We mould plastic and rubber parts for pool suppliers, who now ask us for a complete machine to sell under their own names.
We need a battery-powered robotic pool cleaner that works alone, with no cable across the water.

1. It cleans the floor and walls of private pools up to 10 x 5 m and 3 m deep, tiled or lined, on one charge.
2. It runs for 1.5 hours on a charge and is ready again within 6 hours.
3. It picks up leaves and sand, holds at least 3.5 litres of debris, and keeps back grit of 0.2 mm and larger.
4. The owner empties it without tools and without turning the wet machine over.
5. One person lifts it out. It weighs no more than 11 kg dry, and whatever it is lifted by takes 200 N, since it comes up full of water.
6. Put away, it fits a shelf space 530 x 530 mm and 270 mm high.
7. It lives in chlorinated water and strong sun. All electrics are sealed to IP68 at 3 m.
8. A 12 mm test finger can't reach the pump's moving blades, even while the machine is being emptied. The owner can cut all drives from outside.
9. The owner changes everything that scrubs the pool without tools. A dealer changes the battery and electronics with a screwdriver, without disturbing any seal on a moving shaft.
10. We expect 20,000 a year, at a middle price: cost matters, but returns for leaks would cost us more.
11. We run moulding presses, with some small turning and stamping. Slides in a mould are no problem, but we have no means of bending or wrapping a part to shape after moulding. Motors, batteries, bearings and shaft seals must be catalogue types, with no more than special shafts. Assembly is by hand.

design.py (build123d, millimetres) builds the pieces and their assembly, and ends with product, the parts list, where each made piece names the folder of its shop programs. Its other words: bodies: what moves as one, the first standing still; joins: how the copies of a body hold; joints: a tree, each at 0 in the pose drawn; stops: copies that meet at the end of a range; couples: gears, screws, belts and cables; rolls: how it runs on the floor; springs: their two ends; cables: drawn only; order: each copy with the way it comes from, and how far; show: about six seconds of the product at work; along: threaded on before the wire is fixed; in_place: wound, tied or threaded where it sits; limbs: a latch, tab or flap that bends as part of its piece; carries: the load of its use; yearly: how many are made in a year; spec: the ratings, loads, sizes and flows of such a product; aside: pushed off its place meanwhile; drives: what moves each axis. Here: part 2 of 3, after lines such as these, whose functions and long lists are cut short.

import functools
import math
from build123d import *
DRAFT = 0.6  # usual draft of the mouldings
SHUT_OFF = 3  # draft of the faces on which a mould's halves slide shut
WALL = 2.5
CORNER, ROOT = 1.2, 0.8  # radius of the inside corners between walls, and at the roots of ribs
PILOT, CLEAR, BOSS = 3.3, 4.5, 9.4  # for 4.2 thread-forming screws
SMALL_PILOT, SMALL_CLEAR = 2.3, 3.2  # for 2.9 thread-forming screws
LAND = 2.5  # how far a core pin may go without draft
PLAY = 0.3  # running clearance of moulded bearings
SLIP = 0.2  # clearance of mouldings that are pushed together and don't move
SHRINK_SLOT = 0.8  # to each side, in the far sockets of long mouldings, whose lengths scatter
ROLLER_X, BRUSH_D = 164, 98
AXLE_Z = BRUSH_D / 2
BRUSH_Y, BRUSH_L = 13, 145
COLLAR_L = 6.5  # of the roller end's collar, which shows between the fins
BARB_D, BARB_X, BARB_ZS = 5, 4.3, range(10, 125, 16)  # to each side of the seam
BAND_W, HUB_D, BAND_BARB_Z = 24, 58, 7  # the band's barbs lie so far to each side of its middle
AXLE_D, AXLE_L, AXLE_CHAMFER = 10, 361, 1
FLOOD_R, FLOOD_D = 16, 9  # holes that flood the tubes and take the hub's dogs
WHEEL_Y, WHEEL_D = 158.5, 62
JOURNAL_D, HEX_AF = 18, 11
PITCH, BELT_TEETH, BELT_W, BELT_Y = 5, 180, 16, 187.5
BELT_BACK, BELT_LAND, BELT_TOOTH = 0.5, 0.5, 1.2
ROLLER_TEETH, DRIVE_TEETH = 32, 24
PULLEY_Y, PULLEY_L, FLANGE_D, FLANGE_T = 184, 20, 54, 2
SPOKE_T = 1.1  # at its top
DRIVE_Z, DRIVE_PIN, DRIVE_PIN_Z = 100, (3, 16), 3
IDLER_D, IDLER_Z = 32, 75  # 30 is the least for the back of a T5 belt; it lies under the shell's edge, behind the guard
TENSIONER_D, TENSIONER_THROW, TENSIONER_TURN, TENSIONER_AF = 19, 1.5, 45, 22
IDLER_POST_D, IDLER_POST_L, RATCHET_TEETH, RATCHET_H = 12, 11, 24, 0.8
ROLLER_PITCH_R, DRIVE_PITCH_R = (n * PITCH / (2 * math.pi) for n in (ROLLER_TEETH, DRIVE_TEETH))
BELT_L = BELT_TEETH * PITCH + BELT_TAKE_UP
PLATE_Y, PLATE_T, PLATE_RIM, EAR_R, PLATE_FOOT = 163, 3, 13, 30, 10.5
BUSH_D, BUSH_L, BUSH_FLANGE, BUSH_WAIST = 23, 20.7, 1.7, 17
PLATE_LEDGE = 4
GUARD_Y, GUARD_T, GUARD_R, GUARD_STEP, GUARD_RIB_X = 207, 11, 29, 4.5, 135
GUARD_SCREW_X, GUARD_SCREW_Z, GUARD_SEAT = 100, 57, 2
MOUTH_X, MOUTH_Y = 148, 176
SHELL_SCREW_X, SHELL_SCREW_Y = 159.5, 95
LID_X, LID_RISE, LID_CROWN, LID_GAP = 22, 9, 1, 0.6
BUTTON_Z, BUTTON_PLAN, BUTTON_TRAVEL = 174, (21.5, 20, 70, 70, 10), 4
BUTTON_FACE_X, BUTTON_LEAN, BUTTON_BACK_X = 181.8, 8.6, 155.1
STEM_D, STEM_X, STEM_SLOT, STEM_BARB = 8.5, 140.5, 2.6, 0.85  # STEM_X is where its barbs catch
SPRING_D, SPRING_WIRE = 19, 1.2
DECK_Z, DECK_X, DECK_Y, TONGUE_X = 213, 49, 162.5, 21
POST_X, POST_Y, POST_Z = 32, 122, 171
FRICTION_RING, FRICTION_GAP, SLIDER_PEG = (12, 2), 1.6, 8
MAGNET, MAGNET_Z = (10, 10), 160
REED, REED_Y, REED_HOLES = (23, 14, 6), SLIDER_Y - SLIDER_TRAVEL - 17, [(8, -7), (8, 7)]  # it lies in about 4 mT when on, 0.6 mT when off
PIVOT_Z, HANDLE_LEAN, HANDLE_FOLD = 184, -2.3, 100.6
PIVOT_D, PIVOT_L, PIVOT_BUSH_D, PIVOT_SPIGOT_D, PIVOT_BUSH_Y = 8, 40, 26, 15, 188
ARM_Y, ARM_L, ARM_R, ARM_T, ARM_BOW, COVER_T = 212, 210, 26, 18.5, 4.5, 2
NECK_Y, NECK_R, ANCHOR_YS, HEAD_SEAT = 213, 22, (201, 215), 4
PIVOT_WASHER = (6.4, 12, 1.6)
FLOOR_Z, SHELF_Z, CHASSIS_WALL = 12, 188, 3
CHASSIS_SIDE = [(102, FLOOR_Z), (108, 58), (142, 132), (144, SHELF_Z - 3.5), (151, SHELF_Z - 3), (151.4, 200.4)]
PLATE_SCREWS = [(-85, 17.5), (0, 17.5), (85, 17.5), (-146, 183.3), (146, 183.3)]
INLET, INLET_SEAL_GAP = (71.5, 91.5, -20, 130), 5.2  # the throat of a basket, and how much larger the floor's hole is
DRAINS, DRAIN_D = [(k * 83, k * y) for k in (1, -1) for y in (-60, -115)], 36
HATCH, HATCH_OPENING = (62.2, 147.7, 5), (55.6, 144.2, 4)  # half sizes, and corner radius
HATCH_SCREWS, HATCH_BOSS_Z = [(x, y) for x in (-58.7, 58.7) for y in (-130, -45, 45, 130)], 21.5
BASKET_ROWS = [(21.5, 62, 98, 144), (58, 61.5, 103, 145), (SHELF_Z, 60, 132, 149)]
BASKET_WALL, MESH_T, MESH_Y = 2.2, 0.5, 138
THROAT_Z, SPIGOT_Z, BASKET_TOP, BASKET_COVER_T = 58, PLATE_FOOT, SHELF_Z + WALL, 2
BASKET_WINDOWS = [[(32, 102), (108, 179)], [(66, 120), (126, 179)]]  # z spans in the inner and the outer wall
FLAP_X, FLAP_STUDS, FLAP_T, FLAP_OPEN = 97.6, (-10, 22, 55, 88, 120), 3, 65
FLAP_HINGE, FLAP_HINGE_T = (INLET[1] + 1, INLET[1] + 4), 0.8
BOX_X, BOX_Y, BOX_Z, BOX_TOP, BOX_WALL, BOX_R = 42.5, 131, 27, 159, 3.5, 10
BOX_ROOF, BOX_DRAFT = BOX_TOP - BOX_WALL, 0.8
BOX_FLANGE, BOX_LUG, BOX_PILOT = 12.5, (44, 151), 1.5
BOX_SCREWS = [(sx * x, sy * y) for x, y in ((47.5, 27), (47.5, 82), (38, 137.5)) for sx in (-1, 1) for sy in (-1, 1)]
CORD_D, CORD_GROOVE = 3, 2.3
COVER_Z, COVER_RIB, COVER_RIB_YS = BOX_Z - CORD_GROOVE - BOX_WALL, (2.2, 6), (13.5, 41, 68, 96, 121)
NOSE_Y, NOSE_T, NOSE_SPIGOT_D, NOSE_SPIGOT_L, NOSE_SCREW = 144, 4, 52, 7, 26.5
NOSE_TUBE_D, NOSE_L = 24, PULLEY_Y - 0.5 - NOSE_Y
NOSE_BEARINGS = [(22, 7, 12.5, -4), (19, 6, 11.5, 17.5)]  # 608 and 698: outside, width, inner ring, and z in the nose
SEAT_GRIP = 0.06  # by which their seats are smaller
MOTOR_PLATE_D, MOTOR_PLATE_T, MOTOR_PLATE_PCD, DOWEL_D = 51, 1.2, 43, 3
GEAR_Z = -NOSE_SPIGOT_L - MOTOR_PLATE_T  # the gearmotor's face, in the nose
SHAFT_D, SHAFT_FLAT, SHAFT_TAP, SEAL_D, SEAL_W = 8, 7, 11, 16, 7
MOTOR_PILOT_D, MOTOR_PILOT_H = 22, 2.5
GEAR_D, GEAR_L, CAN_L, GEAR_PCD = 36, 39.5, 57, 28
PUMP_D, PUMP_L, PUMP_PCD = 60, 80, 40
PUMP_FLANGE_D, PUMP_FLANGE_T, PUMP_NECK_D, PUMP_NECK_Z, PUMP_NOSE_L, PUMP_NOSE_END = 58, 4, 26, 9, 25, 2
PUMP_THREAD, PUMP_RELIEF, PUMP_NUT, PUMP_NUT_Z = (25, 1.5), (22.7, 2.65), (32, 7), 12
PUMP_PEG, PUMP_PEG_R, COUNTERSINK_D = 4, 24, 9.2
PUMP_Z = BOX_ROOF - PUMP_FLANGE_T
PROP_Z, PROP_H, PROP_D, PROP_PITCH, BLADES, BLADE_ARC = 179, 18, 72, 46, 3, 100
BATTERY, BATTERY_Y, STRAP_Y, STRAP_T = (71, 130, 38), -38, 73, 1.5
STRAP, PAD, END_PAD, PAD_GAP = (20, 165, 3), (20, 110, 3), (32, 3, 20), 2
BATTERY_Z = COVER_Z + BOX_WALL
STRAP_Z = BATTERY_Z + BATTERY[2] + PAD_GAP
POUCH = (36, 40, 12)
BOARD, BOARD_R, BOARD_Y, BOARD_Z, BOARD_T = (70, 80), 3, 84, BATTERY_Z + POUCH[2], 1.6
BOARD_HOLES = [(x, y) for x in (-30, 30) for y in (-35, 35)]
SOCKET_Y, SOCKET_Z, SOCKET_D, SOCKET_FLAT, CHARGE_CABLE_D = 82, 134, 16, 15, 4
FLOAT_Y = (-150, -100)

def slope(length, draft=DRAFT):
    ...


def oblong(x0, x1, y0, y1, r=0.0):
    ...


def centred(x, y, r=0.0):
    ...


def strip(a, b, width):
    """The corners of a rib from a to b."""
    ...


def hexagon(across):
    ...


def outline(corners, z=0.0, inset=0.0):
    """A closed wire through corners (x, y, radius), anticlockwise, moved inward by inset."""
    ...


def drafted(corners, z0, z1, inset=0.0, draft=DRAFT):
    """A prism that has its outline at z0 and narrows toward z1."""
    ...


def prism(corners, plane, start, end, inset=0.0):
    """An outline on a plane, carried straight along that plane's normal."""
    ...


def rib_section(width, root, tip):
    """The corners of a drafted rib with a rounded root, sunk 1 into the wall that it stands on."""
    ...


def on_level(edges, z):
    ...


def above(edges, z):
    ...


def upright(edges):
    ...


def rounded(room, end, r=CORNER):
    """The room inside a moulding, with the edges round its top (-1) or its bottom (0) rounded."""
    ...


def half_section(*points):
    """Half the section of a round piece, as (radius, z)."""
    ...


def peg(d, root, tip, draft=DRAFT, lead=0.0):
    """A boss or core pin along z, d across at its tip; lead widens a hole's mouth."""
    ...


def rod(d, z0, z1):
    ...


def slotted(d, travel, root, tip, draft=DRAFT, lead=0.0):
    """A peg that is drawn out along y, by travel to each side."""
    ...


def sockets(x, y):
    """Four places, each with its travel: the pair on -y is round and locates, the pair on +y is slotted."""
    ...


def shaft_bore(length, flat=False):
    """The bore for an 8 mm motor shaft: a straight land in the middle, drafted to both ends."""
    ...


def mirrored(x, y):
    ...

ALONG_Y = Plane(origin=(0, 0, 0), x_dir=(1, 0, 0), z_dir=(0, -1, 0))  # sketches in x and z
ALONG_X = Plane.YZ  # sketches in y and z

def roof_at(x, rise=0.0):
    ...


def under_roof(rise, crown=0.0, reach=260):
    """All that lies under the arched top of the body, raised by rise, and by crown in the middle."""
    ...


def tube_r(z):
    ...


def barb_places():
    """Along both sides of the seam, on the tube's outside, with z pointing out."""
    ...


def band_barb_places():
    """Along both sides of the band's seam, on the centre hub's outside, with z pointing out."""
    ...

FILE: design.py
CARRIER_Z = DECK_Z - WALL - FRICTION_GAP
CARRIER_L, CARRIER_SEAT = CARRIER_Z - MAGNET_Z, DECK_Z - SLIDER_PEG - CARRIER_Z


def make_magnet_carrier():
    """Hangs from the slider and holds the magnet just over the motor box's roof. The friction ring lies on z = 0."""
    seat, r, floor = CARRIER_SEAT, MAGNET[0] / 2 + 0.05, MAGNET[1] - CARRIER_L
    with BuildPart() as carrier:
        revolve(half_section((3.2, 0.8), (FRICTION_RING[0] / 2, 0.8), (FRICTION_RING[0] / 2, 0), (9, 0), (9, -2), (r + 2, -2), (r + 1.5, -CARRIER_L), (r + 0.4, -CARRIER_L), (r + 0.1, 0.4 - CARRIER_L), (r, floor), (r - 0.5, floor),
                             (r - 0.9, seat - 2), (SMALL_CLEAR / 2, seat - 2), (SMALL_CLEAR / 2, seat), (3.12, seat)), Axis.Z)
    return carrier.part


# Chassis and side plates

def chassis_section(rise=0.0):
    side = [(x, z, 0) for x, z in CHASSIS_SIDE[:-1]] + [(CHASSIS_SIDE[-1][0], CHASSIS_SIDE[-1][1] + rise, 0)]
    return side + [(-x, z, 0) for x, z, _ in side[::-1]]


def chassis_room(reach=PLATE_Y + 1):
    return prism(chassis_section(CHASSIS_WALL + 1), ALONG_Y, -reach, reach, CHASSIS_WALL)


def button_guides():
    """The guide of each button, as (boss, bore). Its end stops the pressed button."""
    wall, end = CHASSIS_SIDE[3][0], BUTTON_BACK_X - BUTTON_TRAVEL
    return [tuple((ALONG_X * p.translate((0, BUTTON_Z, 0))).rotate(Axis.Z, turn) for p in (peg(15, wall - 2, end), peg(STEM_D + 0.35, end, STEM_X - 2, lead=0.3))) for turn in (0, 180)]


INLET_PLAN = oblong(*INLET, 3)


def hatch_rebate():
    return drafted(centred(*HATCH), FLOOR_Z, FLOOR_Z + WALL, -PLAY)


def make_chassis():
    half = lambda shape: [shape, shape.rotate(Axis.Z, 180)]
    floor, shelf_x = FLOOR_Z + CHASSIS_WALL, CHASSIS_SIDE[4][0]
    with BuildPart() as chassis:
        add(prism(chassis_section(), ALONG_Y, -PLATE_Y, PLATE_Y))
        add([chassis_room(), *half(drafted(oblong(shelf_x - 0.1, 170, -170, 170), SHELF_Z + 17, SHELF_Z))], mode=Mode.SUBTRACT)
        add(drafted(centred(*HATCH), floor - 1, floor + WALL, -PLAY - WALL))  # ledge of the hatch
        add(half(drafted(oblong(-101.5, 101.5, BOX_LUG[1] - 1.1, BOX_LUG[1] + 1.1), floor - 1, BOX_Z - 2)))  # beams under the motor box
        add(half(prism(INLET_PLAN, Plane.XY, FLOOR_Z, floor, -INLET_SEAL_GAP)), mode=Mode.SUBTRACT)  # for the inlet seals
        with BuildSketch(Plane.XY.offset(FLOOR_Z)):  # drains
            with Locations(*DRAINS):
                Circle(2.5)
                with PolarLocations(10.5, 6):
                    Circle(4)
        extrude(amount=CHASSIS_WALL, mode=Mode.SUBTRACT)
        with Locations(*mirrored(*BOX_LUG)):  # posts, which enter the motor box's lugs and locate it
            add(peg(BOSS - 0.6, floor - 1, BOX_Z + BOX_PILOT))
            add(peg(PILOT - 0.2, BOX_Z + BOX_PILOT, floor, lead=0.4), mode=Mode.SUBTRACT)
        for x, y in mirrored(SHELL_SCREW_X, SHELL_SCREW_Y):  # lugs for the shell
            add([drafted(oblong(*sorted((math.copysign(shelf_x - 1, x), x)), y - 8, y + 8), SHELF_Z, SHELF_Z - 3.4), peg(BOSS - 0.4, SHELF_Z, SHELF_Z - 14).translate((x, y, 0))])
            add(peg(PILOT - 0.2, SHELF_Z, SHELF_Z - 12, lead=0.4).translate((x, y, 0)), mode=Mode.SUBTRACT)
        for x, z in PLATE_SCREWS:  # bosses for the side plates
            root, way = (floor - 1, 1) if z < AXLE_Z else (SHELF_Z - 1, -1)
            crown = z + way * 4.2
            corners = [(x - 4.4, root, 0), (x + 4.4, root, 0), (x + 4.2, crown, 4.1), (x - 4.2, crown, 4.1)][::way]
            add(half(prism(corners, ALONG_Y, PLATE_Y - 18, PLATE_Y) & drafted(oblong(x - 9, x + 9, -200, 17 - PLATE_Y), root, crown + way)))
            add(half(ALONG_Y * peg(PILOT - 0.2, PLATE_Y, PLATE_Y - 15, lead=0.4).translate((x, z, 0))), mode=Mode.SUBTRACT)
        for boss, bore in button_guides():
            add(boss)
            add(bore, mode=Mode.SUBTRACT)
        add([hatch_rebate(), drafted(centred(*HATCH_OPENING), floor + WALL, FLOOR_Z + WALL)], mode=Mode.SUBTRACT)
        with Locations(*HATCH_SCREWS):
            add(peg(5.9, floor, HATCH_BOSS_Z))
            add(peg(SMALL_PILOT - 0.05, FLOOR_Z + WALL, HATCH_BOSS_Z, lead=0.3), mode=Mode.SUBTRACT)
    return chassis.part


def make_hatch():
    """Under the motor box's cover, which comes out this way with the battery. z = 0 is its outside."""
    with BuildPart() as hatch:
        add(drafted(centred(*HATCH), WALL, 0))
        for y in (-110, -55, 0, 55, 110):  # ribs
            add(drafted(oblong(1 - HATCH_OPENING[0], HATCH_OPENING[0] - 1, y - 0.8, y + 0.8), WALL - 1, WALL + 2.8))
        with Locations(*HATCH_SCREWS):
            add(rod(SMALL_CLEAR, 0, WALL), mode=Mode.SUBTRACT)
    return hatch.part


def belt_wheels(idler_x):
    """Centre and pitch radius of each wheel, clockwise from the drive pulley; a negative radius runs on the belt's back."""
    back = -IDLER_D / 2 - BELT_BACK
    return [(0, DRIVE_Z, DRIVE_PITCH_R), (idler_x, IDLER_Z, back), (ROLLER_X, AXLE_Z, ROLLER_PITCH_R), (-ROLLER_X, AXLE_Z, ROLLER_PITCH_R), (-idler_x, IDLER_Z, back)]


def belt_runs(idler_x):
    """For each wheel: x, z, r, the belt's heading as it arrives, the angle that it turns through, and the straight run that follows."""
    wheels, leaves = belt_wheels(idler_x), []
    for (x0, z0, r0), (x1, z1, r1) in zip(wheels, wheels[1:] + wheels[:1]):
        span = math.hypot(x1 - x0, z1 - z0)
        leaves.append((math.atan2(z1 - z0, x1 - x0) + math.asin((r1 - r0) / span), math.sqrt(span ** 2 - (r1 - r0) ** 2)))
    return [(*w, leaves[k - 1][0], (math.copysign(1, w[2]) * (leaves[k - 1][0] - leaves[k][0])) % (2 * math.pi), leaves[k][1]) for k, w in enumerate(wheels)]


def idler_place():
    """Where the idlers keep the belt taut, with their tensioners at the middle setting."""
    low, high = 30, 70
    for _ in range(40):
        x = (low + high) / 2
        low, high = (x, high) if sum(abs(r) * wrap + run for _, _, r, _, wrap, run in belt_runs(x)) > BELT_L else (low, x)
    return x


IDLER_X = idler_place()
BELT_RUNS = belt_runs(IDLER_X)
POST_END, IDLER_END, POST_STEP = GUARD_Y + GUARD_SEAT - PLATE_Y, BELT_Y + BELT_W + 1.3 - PLATE_Y, BELT_Y - 1 - PLATE_Y
IDLER_POST = (IDLER_X - TENSIONER_THROW * math.sin(math.radians(TENSIONER_TURN)), IDLER_Z + TENSIONER_THROW * math.cos(math.radians(TENSIONER_TURN)))
PIVOT_SHOULDER = ARM_Y + HEAD_SEAT + PLAY - PIVOT_L
PIVOT_SEAT = PIVOT_SHOULDER - PIVOT_WASHER[2] - PLATE_Y
NUT_SEAT = PIVOT_SEAT - 2


def bush_key(grow=0.0):
    """The rib under a bush's flange that keeps it from turning, on its -y side."""
    return drafted(oblong(-1.2 - grow, 1.2 + grow, -BUSH_D / 2 - 1.1 - grow, 1 - BUSH_D / 2), 0, 6 + grow, draft=1)


def ratchet(grow=0.0):
    """The ring of face teeth round an idler's post, which lock its tensioner; they stand on z = 0."""
    half, top, root = 0.9 * RATCHET_H, RATCHET_H + grow, IDLER_POST_D / 2 - 0.1
    tooth = prism([(-half, -0.5, 0), (half, -0.5, 0), (half, 0, 0), (0, top, 0), (-half, 0, 0)], ALONG_X, root, root + 1.7 + grow)
    return [tooth.rotate(Axis.Z, 360 * k / RATCHET_TEETH) for k in range(RATCHET_TEETH)]


def plate_plan():
    low, front, seat, notch = AXLE_Z - EAR_R, 155, DECK_Z - WALL, LID_X + WALL + 2
    lean = math.radians(55)  # of the edge that rises from the ear
    ear = ROLLER_X + EAR_R
    side = [(104, PLATE_FOOT, 4), (120, low, 8), (ear, low, EAR_R), (ear, AXLE_Z + EAR_R * math.tan(lean / 2), EAR_R)]
    side += [(176, side[-1][1] + (ear - 176) / math.tan(lean), 4), (169, 140, 40), (front, roof_at(front, -6.2), 3)]
    side += [(x, roof_at(x, -6), 100) for x in (120, 88, 56)] + [(notch, roof_at(notch, -6), 1), (notch, seat, 0.5)]
    return side + [(-x, z, r) for x, z, r in side[::-1]]


def make_side_plate():
    """Its x and y are the robot's x and z; its z runs outward from the inner face."""
    plan, bush_end = plate_plan(), BUSH_L - BUSH_FLANGE
    ribs = [((x, 30), (x, 192)) for x in (-66, 66)] + [((-165.3, 150), (165.3, 150)), ((6 - ROLLER_X, 38), (ROLLER_X - 6, 38)), ((-170, 118), (170, 118))]
    ribs += [((k * (ROLLER_X - 8), AXLE_Z + 11), (k * 66, 186)) for k in (-1, 1)]
    posts = [(0, DRIVE_Z), IDLER_POST, (GUARD_SCREW_X, GUARD_SCREW_Z), (ROLLER_X, AXLE_Z)]
    braces = [*zip(posts, posts[1:]), *[((x, 38), (x, top)) for x, top in ((IDLER_POST[0], 150), (GUARD_SCREW_X, 118))]]
    braces += [((-a[0], a[1]), (-b[0], b[1])) for a, b in braces] + [((0, DRIVE_Z), (0, DECK_Z - 4)), ((-66, PIVOT_Z), (66, PIVOT_Z))]
    with BuildPart() as plate:
        add(drafted(plan, 0, PLATE_RIM))
        add(drafted([(x, z, max(r, WALL + 1.5) if r >= 1 else r) for x, z, r in plan], PLATE_RIM, PLATE_T, WALL), mode=Mode.SUBTRACT)  # its upright corners keep a radius inside the rim
        add([drafted(strip(a, b, 1.9), 1, PLATE_RIM - 3) for a, b in ribs])
        add([drafted(strip(a, b, 2.2), 1, bush_end - 0.5) for a, b in braces])  # these carry the belt's pull and the handle's
        inner = [(x, z, 0) for x, z, _ in chassis_section()]
        lip = prism(inner, Plane.XY, -WALL, 0, CHASSIS_WALL + 0.2) - prism(inner, Plane.XY, -WALL, 0, CHASSIS_WALL + 2)  # locates the chassis
        add([lip & prism(oblong(-200, 200, *span), Plane.XY, -WALL, 0) for span in ((26, GUARD_SCREW_Z - 8), (GUARD_SCREW_Z + 8, 172))])
        with Locations((-ROLLER_X, AXLE_Z), (ROLLER_X, AXLE_Z)):
            add(peg(BUSH_D + 6, 1, bush_end))
            add([peg(BUSH_D - slope(2 * bush_end), 0, bush_end, lead=0.5), bush_key(SLIP / 2)], mode=Mode.SUBTRACT)
        ledge = prism(rib_section(WALL, 0, -PLATE_LEDGE), ALONG_X, DECK_X + 1.2, CHASSIS_SIDE[3][0] - CHASSIS_WALL - 0.5).translate((0, SHELF_Z - WALL / 2, 0))
        add([ledge, ledge.mirror(Plane.YZ)])  # close the gaps at the baskets' ends
        with Locations((0, DRIVE_Z)):  # steadies the drive nose
            add(peg(NOSE_TUBE_D + 6, 1, bush_end))
            add(peg(NOSE_TUBE_D + SLIP, 0, bush_end, lead=0.8), mode=Mode.SUBTRACT)
        for (x, z), foot, post, end, teeth in ((IDLER_POST, TENSIONER_D + 4, IDLER_POST_D, POST_STEP + IDLER_POST_L, ratchet()), ((GUARD_SCREW_X, GUARD_SCREW_Z), 15, BOSS - 0.1, POST_END, [])):
            with Locations((-x, z), (x, z)):
                add([peg(foot, 1, POST_STEP), peg(post, POST_STEP, end), *[tooth.translate((0, 0, POST_STEP)) for tooth in teeth]])
                add([peg(foot - 5.2, 0, POST_STEP - 3.5), peg(PILOT - slope(1.5 * (end - POST_STEP)), end, POST_STEP - 0.5, 0.55, 0.4)], mode=Mode.SUBTRACT)
        with Locations((0, PIVOT_Z)):  # takes the pivot bush from outside, and the nut from inside
            add([peg(26, 1, NUT_SEAT + WALL), peg(PIVOT_SPIGOT_D + 6, NUT_SEAT, PIVOT_BUSH_Y - PLATE_Y)])
            add(peg(21, 0, NUT_SEAT) - peg(15.4, NUT_SEAT, 1.5), mode=Mode.SUBTRACT)
            add([drafted(hexagon(10.3), 0, NUT_SEAT), rod(PIVOT_WASHER[0], 0, PIVOT_SEAT), peg(PIVOT_SPIGOT_D - 0.28, PIVOT_BUSH_Y - PLATE_Y, PIVOT_SEAT, lead=0.4)], mode=Mode.SUBTRACT)
        fillet(on_level(plate.edges(), PLATE_T), ROOT)
        with Locations(*PLATE_SCREWS):  # each with a flat seat for its head
            add([rod(CLEAR, -1, PLATE_T + 1), rod(8.3, PLATE_T, PLATE_T + 1)], mode=Mode.SUBTRACT)
    return plate.part


def make_roller_bush():
    """A flanged bush that water lubricates, shut in by the roller at its flange. z = 0 is under its flange; its bore is narrowest at its waist."""
    r, bore, end = (BUSH_D - SLIP) / 2, (JOURNAL_D + PLAY + 0.05) / 2, BUSH_L - BUSH_FLANGE
    inside = [(bore + slope(z - BUSH_WAIST) + lead, z) for z, lead in ((end, 0.4), (end - 0.4, 0), (BUSH_WAIST, 0), (0.5 - BUSH_FLANGE, 0), (-BUSH_FLANGE, 0.5))]
    with BuildPart() as bush:
        revolve(half_section((r + 2.5, -BUSH_FLANGE), (r + 2.5, 0), (r, 0), (r - slope(end - 0.5), end - 0.5), (r - 0.7, end), *inside), Axis.Z)
        add(bush_key())
    return bush.part


# Rollers and belt drive

def wheel_dogs(grow=0.0):
    """The dogs between a roller tube and its end piece, from the tube's open end down."""
    return [drafted(oblong(20, 34, -5 - grow, 5 + grow), 0, -7 - grow, draft=2).rotate(Axis.Z, 45 + 90 * k) for k in range(4)]


TUBE_L = WHEEL_Y - BRUSH_Y


def make_roller_tube():
    """z = 0 is the closed end, by the band."""
    bore = (AXLE_D + PLAY) / 2
    with BuildPart() as tube:
        revolve(half_section((bore + 0.5, 0), (tube_r(0), 0), (tube_r(TUBE_L), TUBE_L), (tube_r(TUBE_L) - WALL, TUBE_L), (tube_r(WALL) - WALL, WALL), (bore + 3, WALL), (bore + 2.8, 16), (bore - 0.05, 16), (bore + 0.12, 0.5)), Axis.Z)
        add([dog.translate((0, 0, TUBE_L)) for dog in wheel_dogs(0.1)], mode=Mode.SUBTRACT)
        with PolarLocations(FLOOD_R, 4, 45):
            add(rod(FLOOD_D, -1, WALL + 1), mode=Mode.SUBTRACT)
        with Locations(*barb_places()):
            add(peg(BARB_D, 1, -WALL - 1, 1), mode=Mode.SUBTRACT)
    return tube.part


def make_roller_end():
    """Plugs the roller tube and carries its journal and pulley. z = 0 lies on the tube's end."""
    plug, bore, shoulder = tube_r(TUBE_L) - WALL, (AXLE_D + PLAY) / 2, PULLEY_Y - WHEEL_Y
    with BuildPart() as wheel:
        revolve(half_section((bore + 0.7, 0), (plug - 2.4, 0), (plug - 2.2, -12), (plug - 0.7, -12), (plug - PLAY / 2 - slope(11), -11), (plug - PLAY / 2, 0), (WHEEL_D / 2, 0), (WHEEL_D / 2, WALL), (JOURNAL_D / 2 + slope(shoulder - 3), WALL),
                             (JOURNAL_D / 2, shoulder - 0.5), (JOURNAL_D / 2 - 0.5, shoulder), (0, shoulder), (0, shoulder - 3), (bore, shoulder - 3), (bore + 0.22, 0.5)), Axis.Z)
        revolve(half_section((WHEEL_D / 2 - 2.1, 0), (WHEEL_D / 2 - 2, -COLLAR_L), (WHEEL_D / 2 - 0.1, -COLLAR_L), (WHEEL_D / 2, 0)), Axis.Z)  # the collar that keeps the brush in its place
        add([dog & rod(2 * tube_r(TUBE_L) - 0.4, -8, 0) - peg(2 * plug - 3, -9, 1, 0) for dog in wheel_dogs()])
        add(drafted(hexagon(HEX_AF), shoulder, shoulder + PULLEY_L - 0.4))
        add(peg(PILOT - 0.25, shoulder + PULLEY_L - 0.4, shoulder + 0.5, 0.55, 0.4), mode=Mode.SUBTRACT)
        with PolarLocations(FLOOD_R + 1.5, 4):
            add(rod(7, -1, WALL + 1), mode=Mode.SUBTRACT)
    return wheel.part


def make_centre_hub():
    """Carries the band and the axle; its dogs enter one roller tube."""
    r, half, bore, web = HUB_D / 2, BAND_W / 2 + 0.6, AXLE_D / 2 + 0.1, 1.3
    upper = [(bore, LAND), (bore + slope(half - LAND), half - 0.4), (bore + 0.5, half), (bore + 2.8, half), (bore + 3, web), (r - 2.5, web), (r - 2.3, half), (r - 0.15, half)]
    with BuildPart() as hub:
        revolve(half_section(*upper, (r, 0), *[(x, -z) for x, z in upper[::-1]]), Axis.Z)
        with PolarLocations(FLOOD_R, 2, 45):
            add(peg(FLOOD_D - 0.3, 1, BRUSH_Y + WALL + 1))
        fillet(on_level(hub.edges(), web) + on_level(hub.edges(), -web), CORNER)
        with PolarLocations(FLOOD_R, 2, 45):
            add(rounded(peg(4, BRUSH_Y + WALL + 1, web), 0, ROOT), mode=Mode.SUBTRACT)
        with Locations(*band_barb_places()):
            add(peg(BARB_D, 1, -WALL - 1, 1), mode=Mode.SUBTRACT)
    return hub.part


def make_axle():
    with BuildPart() as axle:
        Cylinder(AXLE_D / 2, AXLE_L)
        chamfer(axle.edges().filter_by(GeomType.CIRCLE), AXLE_CHAMFER)
    return axle.part


def toothed_rim(teeth, z0, z1):
    """A T5 rim with a groove on +x, drafted toward z1."""
    def section(z):
        shrink, points = slope(z - z0, 0.55), []
        r = teeth * PITCH / (2 * math.pi) - BELT_LAND - 0.01 - shrink
        for k in range(teeth):
            for radius, across in ((r, -1.65), (r - 1.6, -1), (r - 1.6, 1), (r, 1.65)):
                a = 2 * math.pi * k / teeth + (across + math.copysign(0.75 * shrink, across)) / radius
                points.append((radius * math.cos(a), radius * math.sin(a), z))
        return Wire.make_polygon(points)
    return Solid.make_loft([section(z0), section(z1)], ruled=True)


def pulley_pockets(hub, rim, turn):
    """Six pockets with rounded corners between a pulley's hub, rim and spokes. The first spoke points along turn."""
    def arc(r, angle):
        """An arc to that angle on each side, with its tangents as far as the spokes."""
        rest = math.radians(30 - angle)
        end = Vector((r - SPOKE_T / 2 * math.sin(rest)) / math.cos(rest), -SPOKE_T / 2).rotate(Axis.Z, 30)
        return [(end.X, -end.Y, CORNER + 0.1), (r / math.cos(math.radians(angle)), 0, r), (end.X, end.Y, CORNER + 0.1)]
    pocket = rounded(drafted(arc(rim, 20) + arc(hub, 10)[::-1], PULLEY_L, 1 + FLANGE_T, draft=1), 0, ROOT)
    return [pocket.rotate(Axis.Z, turn + 30 + 60 * k) for k in range(6)]


def make_roller_pulley():
    """z = 0 lies on the shoulder of the roller's end."""
    room = ROLLER_PITCH_R - 4.3
    with BuildPart() as pulley:
        add([rod(FLANGE_D, 1, 1 + FLANGE_T), rod(JOURNAL_D + 4, 0, 1), toothed_rim(ROLLER_TEETH, 1 + FLANGE_T, PULLEY_L)])
        add(pulley_pockets(8.5, room - 0.2, 0), mode=Mode.SUBTRACT)
        revolve(half_section((room - 3, PULLEY_L - 3), (room - 0.05, PULLEY_L - 3), (room, PULLEY_L), (room - 3.05, PULLEY_L)), Axis.Z, mode=Mode.SUBTRACT)  # takes the flange's spigot
        add(drafted(hexagon(HEX_AF + SLIP), 0, PULLEY_L), mode=Mode.SUBTRACT)
    return pulley.part


def make_pulley_flange():
    room = ROLLER_PITCH_R - 4.45
    with BuildPart() as flange:
        revolve(half_section((CLEAR / 2, 0), (room - 1.8, 0), (room - 1.7, -2), (room - 0.4, -2), (room, -1.4), (room, 0), (FLANGE_D / 2, 0), (FLANGE_D / 2, FLANGE_T), (CLEAR / 2, FLANGE_T)), Axis.Z)
    return flange.part


def make_drive_pulley():
    room = DRIVE_PITCH_R - 4.3
    with BuildPart() as pulley:
        add([rod(2 * DRIVE_PITCH_R + 4, 1, 1 + FLANGE_T), rod(DRIVE_PIN[1] + 5, 0, 1), toothed_rim(DRIVE_TEETH, 1 + FLANGE_T, PULLEY_L)])
        add([*pulley_pockets(6.8, room, 30), peg(2 * room - 6, PULLEY_L, PULLEY_L - 3)], mode=Mode.SUBTRACT)
        slot, floor = centred((DRIVE_PIN[0] + SLIP) / 2, DRIVE_PIN[1] / 2 + PLAY), DRIVE_PIN_Z + DRIVE_PIN[0] / 2  # for the cross pin
        add(drafted(slot, 2, floor + WALL, -WALL))
        add([drafted(slot, 0, floor), shaft_bore(PULLEY_L - 3)], mode=Mode.SUBTRACT)
    return pulley.part


IDLER_L, TENSIONER_SEAT = IDLER_END - POST_STEP - 2 * PLAY, IDLER_POST_L + 0.5 + WALL


def make_idler():
    """A crowned rim on a web; z = 0 is its inner end."""
    bore, r, middle = (TENSIONER_D + PLAY) / 2, IDLER_D / 2, IDLER_L / 2
    pocket = lambda z, deep: [(bore + 2.1, z), (bore + 2.2, deep), (r - 2.1, deep), (r - 2, z)]
    with BuildPart() as idler:
        revolve(half_section((bore, 0), *pocket(0, middle - 1.2), (r - 0.5, 0), (r - 0.1, 0.4), (r, middle), (r - 0.1, IDLER_L - 0.4), (r - 0.5, IDLER_L), *pocket(IDLER_L, middle + 1.2)[::-1],
                             (bore + 0.5, IDLER_L), (bore + slope(IDLER_L), IDLER_L - 0.3)), Axis.Z)
    return idler.part


def make_tensioner():
    """The idler's journal, bored off centre. With its screw eased, a spanner turns it from tooth to tooth on its post; each takes up about 0.6 mm of belt,
    and the pair can take 4.3 mm more or 4.7 mm less than as drawn. z = 0 lies on the post's foot."""
    r, flange, socket = TENSIONER_D / 2, IDLER_END - POST_STEP, TENSIONER_SEAT - WALL
    with BuildPart() as tensioner:
        revolve(half_section((0, 0), (r - 0.2, 0), (r, 0.3), (r + slope(flange), flange), (0, flange)), Axis.Z)
        add(prism(hexagon(TENSIONER_AF), Plane.XY, flange, flange + 1.8))
        add(peg(TENSIONER_D - 5, flange + 1.8, TENSIONER_SEAT), mode=Mode.SUBTRACT)
        with Locations((0, TENSIONER_THROW)):
            add([peg(IDLER_POST_D + SLIP, 0, socket), rod(CLEAR, 0, TENSIONER_SEAT), *ratchet(0.1)], mode=Mode.SUBTRACT)
    return tensioner.part


def on_belt(s, out):
    """The point s along the pitch line from the top of the drive pulley, and so far outside it."""
    s = (s + BELT_RUNS[0][2] * BELT_RUNS[0][4] / 2) % BELT_L
    for x, z, r, heading, wrap, run in BELT_RUNS:
        arc = abs(r) * wrap
        if s <= arc + run + 1e-6:
            heading, ahead = heading - min(s, arc) / r, max(s - arc, 0)
            return x - (r + out) * math.sin(heading) + ahead * math.cos(heading), z + (r + out) * math.cos(heading) + ahead * math.sin(heading), 0
        s -= arc + run


def make_belt():
    half, back = [(1.325, 0), (0.888, BELT_TOOTH)], []
    teeth = [on_belt(k * BELT_L / BELT_TEETH + u, -BELT_LAND - depth) for k in range(BELT_TEETH) for u, depth in [(-u, d) for u, d in half] + half[::-1]]
    s = -BELT_RUNS[0][2] * BELT_RUNS[0][4] / 2
    for _, _, r, _, wrap, run in BELT_RUNS:
        stops = [on_belt(s + abs(r) * wrap * f, BELT_BACK) for f in (0, 0.5, 1)]
        s += abs(r) * wrap + run
        back += [Edge.make_three_point_arc(*stops), Edge.make_line(stops[2], on_belt(s, BELT_BACK))]
    with BuildPart() as belt:
        extrude(Face(Wire(back), [Wire.make_polygon(teeth)]), amount=BELT_W, dir=(0, 0, 1))
    return belt.part


# Baskets and valves

def basket_body(inset=0.0, rise=0.0):
    rows = [(z + (inset if k == 0 else rise if k == 2 else 0), *rest) for k, (z, *rest) in enumerate(BASKET_ROWS)]
    return Solid.make_loft([outline(oblong(x0, x1, -y, y, 5), z, inset) for z, x0, x1, y in rows], ruled=True)


def basket_wall(side):
    """The plane of the mesh on the inside of the inner (0) or outer (1) wall, facing into the basket, and the mesh's height."""
    way = 1 - 2 * side
    (z0, x0), (z1, x1) = ((row[0], row[1 + side] + way * BASKET_WALL) for row in BASKET_ROWS[1:])
    low, high = BASKET_WINDOWS[side][0][0] - 4, BASKET_WINDOWS[side][1][1] + 4
    up, middle = Vector(x1 - x0, 0, z1 - z0).normalized(), (low + high) / 2
    return Plane((x0 + (x1 - x0) * (middle - z0) / (z1 - z0), 0, middle), (0, way, 0), Vector(0, way, 0).cross(up)), (high - low) / up.Z


def basket_windows(side):
    column, across = (MESH_Y - 1) / 2, ((40, INLET[0] - 4.5), (INLET[1], 150))[side]
    return [prism(oblong(k * column + 3, (k + 1) * column - 3, *span, 3), ALONG_X, *across) for k in range(-2, 2) for span in BASKET_WINDOWS[side]]


def basket_throat(wall=0.0):
    """The raised inlet with the shelf for its flap, grown by wall. The catch settles round it."""
    return drafted(oblong(INLET[0], BASKET_ROWS[2][2], *INLET[2:], 3), SPIGOT_Z, THROAT_Z - BASKET_WALL + wall, -wall - slope(THROAT_Z - SPIGOT_Z))


def basket_mouth(inset=0.0):
    return prism(oblong(*BASKET_ROWS[2][1:3], -BASKET_ROWS[2][3], BASKET_ROWS[2][3], 5), Plane.XY, SHELF_Z, BASKET_TOP, BASKET_WALL + inset)


def under_lid():
    return under_roof(LID_RISE - WALL - PLAY, LID_CROWN)

def make_basket():
    floor, (_, x1, y0, y1) = BASKET_ROWS[0][0], INLET
    with BuildPart() as spigot:  # enters the seal in the chassis's floor
        add(drafted(INLET_PLAN, floor + 1, SPIGOT_Z, -BASKET_WALL - 0.1))
        chamfer(spigot.edges().group_by(Axis.Z)[0], 0.7)
    with BuildPart() as basket:
        add([basket_body(), spigot.part, drafted(oblong(DECK_X + 1.2, MOUTH_X - 1, 1 - PLATE_Y, PLATE_Y - 1, 6), SHELF_Z, BASKET_TOP)])
        add([basket_body(BASKET_WALL) - basket_throat(BASKET_WALL), basket_mouth()], mode=Mode.SUBTRACT)
        add(drafted(INLET_PLAN, SPIGOT_Z, THROAT_Z, -slope(THROAT_Z - SPIGOT_Z)), mode=Mode.SUBTRACT)
        add(drafted(oblong(x1 + BASKET_WALL + 0.2, BASKET_ROWS[2][2], y0, y1, 1), floor, THROAT_Z - BASKET_WALL), mode=Mode.SUBTRACT)  # cored out under the shelf
        add(basket_windows(0) + basket_windows(1), mode=Mode.SUBTRACT)
        for k in (-1, 1):  # finger tabs with flanged ends, by which the shut lid keeps the basket down
            tab = [oblong(72, 118, k * 154 - 1.4, k * 154 + 1.4), *[oblong(x - 1.4, x + 1.4, *sorted((k * 152.5, k * 160))) for x in (72, 118)]]
            add([drafted(plan, SHELF_Z + 1, 232) & under_lid() for plan in tab])
        with Locations(*[(FLAP_X, y) for y in FLAP_STUDS]):
            add(rod(3.2, THROAT_Z - BASKET_WALL, THROAT_Z), mode=Mode.SUBTRACT)
    return basket.part


def make_basket_cover():
    """Plugs the basket's mouth, so that the pump draws from the floor only. Suction seats it, and the shut lid keeps it down by its grip."""
    _, x0, x1, y = BASKET_ROWS[2]
    middle, top = (x0 + x1) / 2, BASKET_TOP + BASKET_COVER_T
    with BuildPart() as cover:
        add(prism(oblong(x0, x1, -y, y, 5), Plane.XY, BASKET_TOP, top, -2))
        add(basket_mouth(SLIP) - basket_mouth(SLIP + 1.6))
        chamfer(cover.edges().group_by(Axis.Z)[0], 0.4)
        add([drafted(plan, top - 1, 232) & under_lid() for plan in (oblong(middle - 1, middle + 1, -40, 40), *[oblong(middle - 12, middle + 12, k * 40 - 1, k * 40 + 1) for k in (-1, 1)])])
        with Locations(*[(middle + x, y) for x, y in mirrored(24, 135)]):  # let the air out as the robot sinks
            add(rod(2.5, BASKET_TOP, top), mode=Mode.SUBTRACT)
    return cover.part


def make_inlet_seal():
    """A grommet in the chassis's floor, whose lip wipes the basket's spigot. z = 0 lies on the chassis's underside."""
    path, lip, wall = outline(INLET_PLAN, 0, -INLET_SEAL_GAP), INLET_SEAL_GAP - BASKET_WALL + 0.7, CHASSIS_WALL
    section = [(-2, 0), (-2, -1.2), (1.5, -1.2), (1.5, 2), (lip - 0.5, 0.2), (lip, 0.8), (1.5, 3.4), (0.9, wall + 2), (0, wall + 2), (-0.8, wall + 0.4), (-0.8, wall), (0, wall), (0, 0)]  # inward from the hole's edge, and z
    inward = Vector(0, 0, 1).cross(path % 0)
    with BuildPart() as seal:
        sweep(Face(Wire.make_polygon([path @ 0 + inward * across + Vector(0, 0, z) for across, z in section])), path)
    return seal.part


def mesh_size(side):
    return 2 * MESH_Y, round(basket_wall(side)[1]), 3


def mesh(side):
    with BuildPart() as sheet:  # woven polypropylene with 180 micron openings, drawn as a plain sheet
        with BuildSketch():
            RectangleRounded(*mesh_size(side))
        extrude(amount=MESH_T)
    return sheet.part


def make_inner_mesh():
    return mesh(0)


def make_outer_mesh():
    return mesh(1)


def barb(d, grip):
    """A stud that is pulled through a hole of d in a wall of grip, from z = 0 down."""
    r = d / 2 - 0.05
    return Solid.revolve(half_section((0, 0), (r, 0), (r, -grip), (r + 0.55, -grip), (r + 0.55, -grip - 0.5), (r - 0.6, -grip - 3), (0, -grip - 3)), 360, Axis.Z)


def make_inlet_flap():
    """A stiff leaf on a thin hinge; z = 0 lies on the basket's throat."""
    span, (start, end) = (INLET[2] - 2.5, INLET[3] + 2.5), FLAP_HINGE
    with BuildPart() as flap:
        add([drafted(oblong(INLET[0] - 2.5, start, *span, 1), 0, FLAP_T, draft=5), prism(oblong(start - 2, end + 2, *span), Plane.XY, 0, FLAP_HINGE_T, 1)])
        add(drafted(oblong(end, FLAP_X + 2.7, *span, 1), 0, 2 * FLAP_HINGE_T, draft=5))
        with Locations(*[(FLAP_X, y) for y in FLAP_STUDS]):
            add(barb(3.2, BASKET_WALL))
    return flap.part


def make_drain_valve():
    """An umbrella valve, thin enough for a few centimetres of water to open it; z = 0 lies on the chassis's underside."""
    with BuildPart() as valve:
        revolve(half_section((0, 0), (DRAIN_D / 2, 0), (DRAIN_D / 2, 0.8), (5, 1.2), (0, 1.2)), Axis.Z)
        add(barb(5, CHASSIS_WALL))
    return valve.part


# Motor box

BOX_PLAN = centred(BOX_X, BOX_Y, BOX_R)
NOSE_SCREWS = mirrored(NOSE_SCREW, NOSE_SCREW)
RING_CORD, RING_ROOM = 2.5, 3.2


def box_room():
    return drafted(BOX_PLAN, BOX_Z, BOX_ROOF, BOX_WALL, BOX_DRAFT)


def nose_bore():
    """The seat of a drive nose and its O-ring, in the box's end on -y."""
    r, ring = NOSE_SPIGOT_D / 2 + 0.1, NOSE_SPIGOT_D / 2 + 0.8 * RING_CORD
    return ALONG_Y * Solid.revolve(half_section((0, 120), (r - 0.2, 120), (r, NOSE_Y - RING_ROOM), (ring, NOSE_Y - RING_ROOM), (ring, NOSE_Y - 0.4), (ring + 0.4, NOSE_Y), (0, NOSE_Y)), 360, Axis.Z).translate((0, DRIVE_Z, 0))


def socket_hole():
    """For the charging socket, in the wall on -x; the flat keeps it from turning."""
    r = SOCKET_D / 2 + 0.1
    hole = peg(2 * r, -BOX_X - 1, -BOX_X + 2 * BOX_WALL) & drafted(oblong(-r - 1, r + 1, -r - 1, SOCKET_FLAT - r + 0.3), -BOX_X - 1, -BOX_X + 2 * BOX_WALL)
    return ALONG_X * hole.translate((SOCKET_Y, SOCKET_Z, 0))


def make_motor_box():
    half = lambda shape: [shape, shape.rotate(Axis.Z, 180)]
    flange, top = centred(BOX_X + BOX_FLANGE, BOX_Y + BOX_FLANGE, BOX_R), BOX_Z + BOX_WALL
    with BuildPart() as box:
        add(drafted(BOX_PLAN, BOX_Z, BOX_TOP, draft=BOX_DRAFT))
        fillet(box.edges().group_by(Axis.Z)[-1], 3)
        with Locations(*[(0, y) for y in (-108, -55, 0, 55, 108)]):  # ribs against the water's pressure
            add(drafted(centred(BOX_X + 9, 1.7), BOX_Z, BOX_TOP - 20, draft=0.55) & drafted(centred(BOX_X + 8.2, 200), BOX_Z, BOX_TOP - 19, draft=4))
        fillet(upright(box.edges(Select.NEW)), CORNER)
        add([drafted(flange, BOX_Z, top), Solid.make_loft([outline(flange, top, slope(BOX_WALL)), outline(centred(BOX_X - 2, BOX_Y - 2, 4), top + 0.4)], ruled=True)])
        fillet(above(box.edges(Select.NEW), top + 0.05), ROOT)
        for x, y in mirrored(*BOX_LUG):
            add(drafted(oblong(x - 6.5, x + 6.5, *sorted((y - math.copysign(16, y), y + math.copysign(6.5 + SHRINK_SLOT, y))), 3), BOX_Z, top + 0.5))
        add(half(ALONG_Y * peg(NOSE_SPIGOT_D + 8.4, 126, NOSE_Y).translate((0, DRIVE_Z, 0))))
        fillet(box.edges(Select.NEW), CORNER)
        add([b for x, z in NOSE_SCREWS for b in half(ALONG_Y * peg(BOSS - 0.6, 126, NOSE_Y).translate((x, DRIVE_Z + z, 0)))])
        add([drafted(oblong(-x, x, y - 1.2, y + 1.2), top - 1, BOX_Z + 13) for x, y in BOX_SCREWS if x > BOX_X])  # webs from the bosses to the wall
        add([rounded(box_room(), -1, BOX_WALL / 2), socket_hole()], mode=Mode.SUBTRACT)
        add(half(nose_bore()) + [h for x, z in NOSE_SCREWS for h in half(ALONG_Y * peg(PILOT - 0.1, NOSE_Y, NOSE_Y - 14, lead=0.4).translate((x, DRIVE_Z + z, 0)))], mode=Mode.SUBTRACT)
        with Locations(*BOX_SCREWS):
            add(peg(7.6, top - 1, BOX_Z + 14))
            add(peg(2.6, BOX_Z, BOX_Z + 12, lead=0.4), mode=Mode.SUBTRACT)
        for at, travel in sockets(*BOX_LUG):
            with Locations(at):
                add([slotted(CLEAR, travel, BOX_Z, top + 1, 0), slotted(BOSS - 0.6 + SLIP, travel, BOX_Z, BOX_Z + BOX_PILOT, lead=0.4)], mode=Mode.SUBTRACT)
        with Locations(*mirrored(POST_X, POST_Y)):
            add(peg(BOSS, BOX_TOP - 3, POST_Z))
            add(peg(PILOT, POST_Z, BOX_TOP, lead=0.4), mode=Mode.SUBTRACT)
        with Locations(*[(x, REED_Y + y) for x, y in REED_HOLES]):  # blind bosses for the reed sensor
            add(peg(5.8, BOX_TOP - 1, BOX_ROOF + 10))
            add(peg(SMALL_PILOT - 0.1, BOX_ROOF, BOX_ROOF + 7.5, lead=0.3), mode=Mode.SUBTRACT)
        neck, ring, collar = (PUMP_NECK_D + SLIP) / 2, PUMP_NECK_D / 2 + 0.8 * RING_CORD, PUMP_Z + PUMP_NUT_Z  # the seat of the pump nose and its O-ring, and the peg that keeps it from turning
        add([peg(PUMP_NUT[0] + 3, BOX_TOP - 1, collar), peg(PUMP_PEG - SLIP, BOX_ROOF + 1, BOX_ROOF - 3).translate((PUMP_PEG_R, 0, 0))])
        fillet(on_level(box.edges(Select.NEW), BOX_TOP), CORNER)
        revolve(half_section((0, BOX_ROOF), (ring + 0.4, BOX_ROOF), (ring, BOX_ROOF + 0.4), (ring, BOX_ROOF + RING_ROOM), (neck, BOX_ROOF + RING_ROOM), (neck + 0.05, collar), (0, collar)), Axis.Z, mode=Mode.SUBTRACT)
    return box.part


CORD_INSET = BOX_WALL + 0.25 - CORD_D / 2  # the water presses it against the groove's inner wall


def make_box_cover():
    """Carries the battery and the board, so that both come out with it. Ribs on its outside keep it flat on the gasket."""
    top, plan, (rib, deep), end = BATTERY_Z, centred(BOX_X + BOX_FLANGE, BOX_Y + BOX_FLANGE, BOX_R), COVER_RIB, BATTERY[1] / 2 + PAD_GAP
    with BuildPart() as cover:
        add(drafted(plan, top, COVER_Z - 3.4))
        add(drafted(plan, COVER_Z - 3.4, COVER_Z, 2), mode=Mode.SUBTRACT)
        with Locations(*[(0, k * y) for y in COVER_RIB_YS for k in (-1, 1)]):
            add(drafted(centred(BOX_X + BOX_FLANGE - 1.5, rib / 2), COVER_Z + 1, COVER_Z - deep))
        for x in (-26, 0, 26):
            add([drafted(oblong(x - rib / 2, x + rib / 2, *sorted((k * COVER_RIB_YS[-1], k * (BOX_Y + BOX_FLANGE - 1.5)))), COVER_Z + 1, COVER_Z - deep + 0.5) for k in (-1, 1)])
        add(drafted(BOX_PLAN, top, BOX_Z, -2.4) - drafted(BOX_PLAN, BOX_Z, top, -0.15))  # outer wall of the gasket's groove
        add(drafted(BOX_PLAN, top, BOX_Z + 3, BOX_WALL + 0.25) - drafted(BOX_PLAN, BOX_Z + 3, top, BOX_WALL + 2.2))  # inner wall, which locates the box
        with Locations(*BOX_SCREWS):
            add(peg(8, top - 1, BOX_Z))
            add(peg(3.8, BOX_Z, COVER_Z), mode=Mode.SUBTRACT)
        with Locations((0, BATTERY_Y)):  # flat walls for the pads on the battery's ends, and behind them the strap's posts
            add([drafted(oblong(-END_PAD[0] / 2 - 2, END_PAD[0] / 2 + 2, *sorted((k * (end - 0.2), k * (end + 2.2)))), top - 1, top + 31) for k in (-1, 1)])
        with Locations((0, BATTERY_Y - 45), (0, BATTERY_Y + 45)):  # ribs beside the battery
            add([drafted(oblong(*sorted((k * (BATTERY[0] / 2 + 0.45), k * (BOX_X - 4.6))), -1, 1), top - 1, BOX_Z + 2.5) for k in (-1, 1)])
        with Locations((0, BATTERY_Y - STRAP_Y), (0, BATTERY_Y + STRAP_Y)):
            add(peg(BOSS, top - 1, STRAP_Z))
            add([peg(PILOT, STRAP_Z, STRAP_Z - 14, lead=0.4), peg(4.6, COVER_Z, STRAP_Z - 17)], mode=Mode.SUBTRACT)
        with Locations(*[(x, BOARD_Y + y) for x, y in BOARD_HOLES]):
            add(peg(6.4, top - 1, BOARD_Z))
            add(peg(SMALL_PILOT - 0.1, BOARD_Z, top + 1, lead=0.3), mode=Mode.SUBTRACT)
        pocket = oblong(-POUCH[0] / 2, POUCH[0] / 2, BOARD_Y - POUCH[1] / 2, BOARD_Y + POUCH[1] / 2)  # for the desiccant
        add(drafted(pocket, top, top + 6, -2) - drafted(pocket, top + 6, top, -0.1))
    return cover.part


def make_gasket():
    """A round cord of 50 Shore, squeezed 23%."""
    path = outline(BOX_PLAN, 0, CORD_INSET)
    with BuildPart() as gasket:
        with BuildSketch(Plane(path @ 0, z_dir=path % 0)):
            Circle(CORD_D / 2)
        sweep(path=path)
    return gasket.part


def nose_tube_r(z):
    """The tube is NOSE_TUBE_D across where it leaves the side plate."""
    return NOSE_TUBE_D / 2 + (PLATE_Y + BUSH_L - BUSH_FLANGE - NOSE_Y - z) * math.tan(math.radians(DRAFT))


def bearing_seats():
    """The bored seats in a drive nose, each with its lead-in, as (radius, z)."""
    (d0, w0, _, z0), (d1, w1, _, z1) = NOSE_BEARINGS
    r0, r1 = (d0 - SEAT_GRIP) / 2, (d1 - SEAT_GRIP) / 2
    return [(r0 + 0.4, z0), (r0, z0 + 0.4), (r0, z0 + w0), (r1 + 0.6, z0 + w0), (r1 + 0.4, z1 - 0.4), (r1, z1), (r1, z1 + w1)]


NOSE_SEATS, NOSE_SEAL_Z = bearing_seats(), NOSE_L - 2 * SEAL_W - 0.5


def make_drive_nose():
    """Two ball bearings in its tube take the belt's pull off the gearbox; beyond them, two lip seals. No screw passes through to the dry side.
    z = 0 lies on the box's collar."""
    r, back, (d0, _, _, z0) = NOSE_SPIGOT_D / 2, -NOSE_SPIGOT_L, NOSE_BEARINGS[0]
    hub, gusset = d0 / 2 + 3, PLATE_Y - 1.5 - NOSE_Y
    with BuildPart() as nose:
        add(drafted(centred(NOSE_SCREW + 6, NOSE_SCREW + 6, 6), 0, NOSE_T))
        revolve(half_section((r - 3.1, 0), (r - 3, back), (r - 0.9, back), (r - 0.1, back + 1.4), (r, 0)), Axis.Z)
        revolve(half_section((0, z0), (hub, z0), (hub + 0.1, 0), (hub, NOSE_T), (nose_tube_r(NOSE_T + 4), NOSE_T + 4), (nose_tube_r(NOSE_L - 0.8), NOSE_L - 0.8), (nose_tube_r(NOSE_L) - 0.8, NOSE_L), (0, NOSE_L)), Axis.Z)
        with PolarLocations(0, 4):
            add(prism([(11, NOSE_T - 1, 0), (NOSE_SCREW + 5, NOSE_T - 1, 0), (NOSE_SCREW + 5 - 0.2, NOSE_T + 2, 0), (13, gusset, 0), (11, gusset, 0)], ALONG_Y, -2, 2) & drafted(centred(40, 1.4), NOSE_T - 1, gusset))
        with PolarLocations(MOTOR_PLATE_PCD / 2, 4):  # blind bosses for the motor plate
            add(peg(6, 0, back))
            add(peg(SMALL_PILOT - 0.1, back, 2, lead=0.3), mode=Mode.SUBTRACT)
        with PolarLocations(MOTOR_PLATE_PCD / 2, 2, 45):  # its dowels
            add([peg(4.4, 0, back), peg(DOWEL_D - 0.3, back, GEAR_Z - 0.4, 1.5)])
        bore = [*NOSE_SEATS, (SEAL_D / 2 - 1.2, NOSE_SEATS[-1][1]), (SEAL_D / 2 - 1.2, NOSE_SEAL_Z), (SEAL_D / 2 - slope(2 * SEAL_W), NOSE_SEAL_Z), (SEAL_D / 2, NOSE_L - 0.5), (SEAL_D / 2 + 0.3, NOSE_L)]
        revolve(half_section((0, z0), *bore, (0, NOSE_L)), Axis.Z, mode=Mode.SUBTRACT)
        with Locations(*NOSE_SCREWS):
            add(peg(CLEAR, NOSE_T, 0), mode=Mode.SUBTRACT)
    return nose.part


def polar(pcd, *angles):
    return [(pcd / 2 * math.cos(math.radians(a)), pcd / 2 * math.sin(math.radians(a))) for a in angles]


MOTOR_PLATE_HOLES = {"pilot": (MOTOR_PILOT_D + 0.2, [(0, 0)]), "nose": (SMALL_CLEAR, polar(MOTOR_PLATE_PCD, 0, 90, 180, 270)), "dowels": (DOWEL_D, polar(MOTOR_PLATE_PCD, 45, 225)),
                     "gearmotor": (SMALL_CLEAR, polar(GEAR_PCD, 45, 135, 225, 315))}


def make_motor_plate():
    """Is screwed to the gearmotor's face, and then to the nose from the dry side."""
    with BuildPart() as plate:
        with BuildSketch():
            Circle(MOTOR_PLATE_D / 2)
            for d, places in MOTOR_PLATE_HOLES.values():
                with Locations(*places):
                    Circle(d / 2, mode=Mode.SUBTRACT)
        extrude(amount=MOTOR_PLATE_T)
    return plate.part


PUMP_SEAL_Z = PUMP_NOSE_L - PUMP_NOSE_END - 2 * SEAL_W
PUMP_NOSE_BORE = [(MOTOR_PILOT_D / 2 + 0.55, 0), (MOTOR_PILOT_D / 2 + 0.05, 0.5), (MOTOR_PILOT_D / 2 + 0.05, MOTOR_PILOT_H + 0.5), (SEAL_D / 2 + 0.5, MOTOR_PILOT_H + 0.5), (SEAL_D / 2, MOTOR_PILOT_H + 2),
                  (SEAL_D / 2, PUMP_NOSE_L - PUMP_NOSE_END)]
PUMP_NOSE_HOLE_D = SHAFT_D + 2


def make_pump_nose():
    """Carries the pump motor and its seals, and leads its heat through the roof into the pump's stream. The motor's screws lie inside the O-ring's
    seal, on the dry side. z = 0 lies on the motor's face."""
    flange, neck, male, (relief, wide) = PUMP_FLANGE_D / 2, PUMP_NECK_D / 2, PUMP_THREAD[0] / 2, PUMP_RELIEF
    outside = [(flange, 0), (flange, PUMP_FLANGE_T), (neck, PUMP_FLANGE_T), (neck, PUMP_NECK_Z - 0.5), (neck - 0.5, PUMP_NECK_Z), (relief / 2, PUMP_NECK_Z), (relief / 2, PUMP_NECK_Z + wide), (male, PUMP_NECK_Z + wide),
               (male, PUMP_NOSE_L - 1), (male - 1, PUMP_NOSE_L)]
    with BuildPart() as nose:
        revolve(half_section(*outside, (PUMP_NOSE_HOLE_D / 2, PUMP_NOSE_L), (PUMP_NOSE_HOLE_D / 2, PUMP_NOSE_BORE[-1][1]), *PUMP_NOSE_BORE[::-1]), Axis.Z)
        with Locations((0, 0, PUMP_FLANGE_T)):
            with PolarLocations(PUMP_PCD / 2, 4, 45):
                CounterSinkHole(CLEAR / 2, COUNTERSINK_D / 2, counter_sink_angle=90)
            with Locations((PUMP_PEG_R, 0)):
                Hole(PUMP_PEG / 2)
    return nose.part


def blade_face(inner, outer, beyond=0.0):
    """The helical underside of a blade, about z = 0 and +x; beyond lengthens it at both edges."""
    def point(r, f):
        a = f * (BLADE_ARC + 2 * beyond) / 2
        return Vector(r * math.cos(math.radians(a)), r * math.sin(math.radians(a)), -a * PROP_PITCH / 360)
    return Face.make_surface_from_array_of_points([[point(inner + (outer - inner) * i / 3, k / 4) for k in range(-4, 5)] for i in range(4)], tol=0.001)


BLADE_Z, BLADE_T, PROP_HUB_D = PROP_H / 2 - 1.4, 2.6, 15


@functools.cache
def under_blades():
    """All that lies under the propeller's parting, which runs up the middle of each blade and leans back down to the next."""
    sector = [(0, 0, 0), *[(x, y, 0) for x, y in polar(2 * PROP_D, 3 - BLADE_ARC / 2, 0, 65)]]
    ramp = Solid.extrude(blade_face(5.5, PROP_D / 2 + 6, 15).translate((0, 0, BLADE_Z + BLADE_T / 2)), (0, 0, -PROP_H))
    ramp = (ramp & drafted(sector, 0, PROP_H, -1.8, SHUT_OFF + 0.5) & peg(PROP_D + 2, 0, PROP_H, 10)) - rod(12, 0, PROP_H)
    return rod(2 * PROP_D, -PROP_H, 1.2).fuse(rod(12, 0, PROP_H / 2), *[ramp.rotate(Axis.Z, 360 * k / BLADES) for k in range(BLADES)])


def make_propeller():
    """Left-handed: it turns anticlockwise, seen from above, which throws the water up and tightens its screw."""
    r, edge = PROP_D / 2, math.radians(BLADE_ARC / 2 - 3)
    tip = lambda radius, a: (radius * math.cos(a), -radius * math.sin(a), -20)
    plan = Wire([Edge.make_three_point_arc(tip(6, -edge), tip(24, -edge), tip(r, -0.62 * edge)), Edge.make_three_point_arc(tip(r, -0.62 * edge), tip(r, 0), tip(r, edge)),
                 Edge.make_three_point_arc(tip(r, edge), tip(22, 0.9 * edge), tip(6, edge)), Edge.make_line(tip(6, edge), tip(6, -edge))])
    blade = Solid.extrude(blade_face(3, r + 3, 8), (0, 0, BLADE_T)) & Solid.extrude(Face(plan), (0, 0, 40))
    with BuildPart() as propeller:
        add([peg(PROP_HUB_D - 0.6, 0, PROP_H, 1) - under_blades(), peg(PROP_HUB_D + 0.2, PROP_H, 0, 1) & under_blades()])  # the hub, drafted away from the parting
        with PolarLocations(0, BLADES):
            add(blade.translate((0, 0, BLADE_Z)))
        add(shaft_bore(PROP_H, flat=True), mode=Mode.SUBTRACT)
    return propeller.part


FLOAT_H = DECK_Z - WALL - BOX_TOP


def make_float():
    """Closed-cell foam over the battery's end, which trims the robot to lie level under water. It sits on two of the deck's posts."""
    with BuildPart() as block:
        add(drafted(oblong(-44, 44, *FLOAT_Y, 5), FLOAT_H, 0, draft=1))
        with Locations((-POST_X, -POST_Y), (POST_X, -POST_Y)):
            add(peg(13.2, FLOAT_H, 0, lead=CORNER), mode=Mode.SUBTRACT)
    return block.part


def make_battery_strap():
    with BuildPart() as strap:
        with BuildSketch():
            RectangleRounded(*STRAP)
            with Locations((0, -STRAP_Y), (0, STRAP_Y)):
                Circle(CLEAR / 2, mode=Mode.SUBTRACT)
        extrude(amount=STRAP_T)
    return strap.part


def make_board():
    with BuildPart() as board:
        with BuildSketch():
            RectangleRounded(*BOARD, BOARD_R)
            with Locations(*BOARD_HOLES):
                Circle(SMALL_CLEAR / 2, mode=Mode.SUBTRACT)
        extrude(amount=BOARD_T)
    return board.part


SPRING_X = (CHASSIS_SIDE[3][0] - 0.05, BUTTON_FACE_X - 8)
SPRING_L = round(SPRING_X[1] - SPRING_X[0], 2)


def make_button_spring():
    with BuildPart() as spring:
        with BuildSketch():
            Circle(SPRING_D / 2)
            Circle(SPRING_D / 2 - SPRING_WIRE, mode=Mode.SUBTRACT)
        extrude(amount=SPRING_L)
    return spring.part


# Bought parts

def pan_screw(d, length, head, high, point):
    with BuildPart() as screw:
        revolve(half_section((0, -length), (d / 2 - point[0], -length), (d / 2, point[1] - length), (d / 2, 0), (head / 2, 0), (head / 2, 0.5 * high), (0.3 * head, high), (0, high)), Axis.Z)
        with BuildSketch(Plane.XY.offset(high)):  # cross recess
            Rectangle(0.5 * head, 0.12 * head)
            Rectangle(0.12 * head, 0.5 * head)
        extrude(amount=-0.6 * high, mode=Mode.SUBTRACT)
    return screw.part


def tapping_screw(d, length):
    return pan_screw(d, length, *{2.2: (4.2, 1.8), 2.9: (5.5, 2.4), 3.5: (6.6, 2.9), 4.2: (8, 3.5)}[d], (0.4 * d, 0.8 * d))


def make_pump_screw():
    """ISO 10642, M4 x 10."""
    with BuildPart() as screw:
        revolve(half_section((0, -10), (1.6, -10), (2, -9.6), (2, -2.48), (4.48, 0), (0, 0)), Axis.Z)
        add(prism(hexagon(2.5), Plane.XY, -1.5, 0), mode=Mode.SUBTRACT)
    return screw.part


def ball_bearing(outside, width, shoulder):
    """Its outer and its inner ring."""
    with BuildPart() as outer:
        add(washer(shoulder + 0.4, outside, width))
        chamfer(outer.edges().filter_by(GeomType.CIRCLE).sort_by(SortBy.RADIUS)[-2:], 0.3)
    return outer.part, washer(SHAFT_D, shoulder, width)


def make_drive_pin():
    with BuildPart() as pin:
        add(rod(DRIVE_PIN[0], 0, DRIVE_PIN[1]))
        chamfer(pin.edges().filter_by(GeomType.CIRCLE), 0.3)
    return pin.part


def machine_screw(d, length):
    return pan_screw(d, length, *{3: (5.6, 2.4), 4: (8, 3.1)}[d], (0.11 * d, 0.12 * d))


def washer(bore, outside, thick):
    with BuildPart() as part:
        with BuildSketch():
            Circle(outside / 2)
            Circle(bore / 2, mode=Mode.SUBTRACT)
        extrude(amount=thick)
    return part.part


def o_ring(bore, cord):
    with BuildPart() as ring:
        Torus((bore + cord) / 2, cord / 2)
    return ring.part


def make_pivot_screw():
    """The shoulder ends on z = 0; the thread points down."""
    with BuildPart() as screw:
        revolve(half_section((0, -11), (2.4, -11), (3, -10.4), (3, -2.6), (2.3, -2.6), (2.3, 0), (PIVOT_D / 2, 0), (PIVOT_D / 2, PIVOT_L), (6.5, PIVOT_L), (6.5, PIVOT_L + 5), (6, PIVOT_L + 5.5), (0, PIVOT_L + 5.5)), Axis.Z)
        add(prism(hexagon(4), Plane.XY, PIVOT_L + 2.2, PIVOT_L + 6), mode=Mode.SUBTRACT)
    return screw.part


def make_pivot_nut():
    with BuildPart() as nut:
        add([prism(hexagon(10), Plane.XY, 0, 5.2), rod(9.4, 5.2, 7)])
        add(rod(6, 0, 7), mode=Mode.SUBTRACT)
    return nut.part
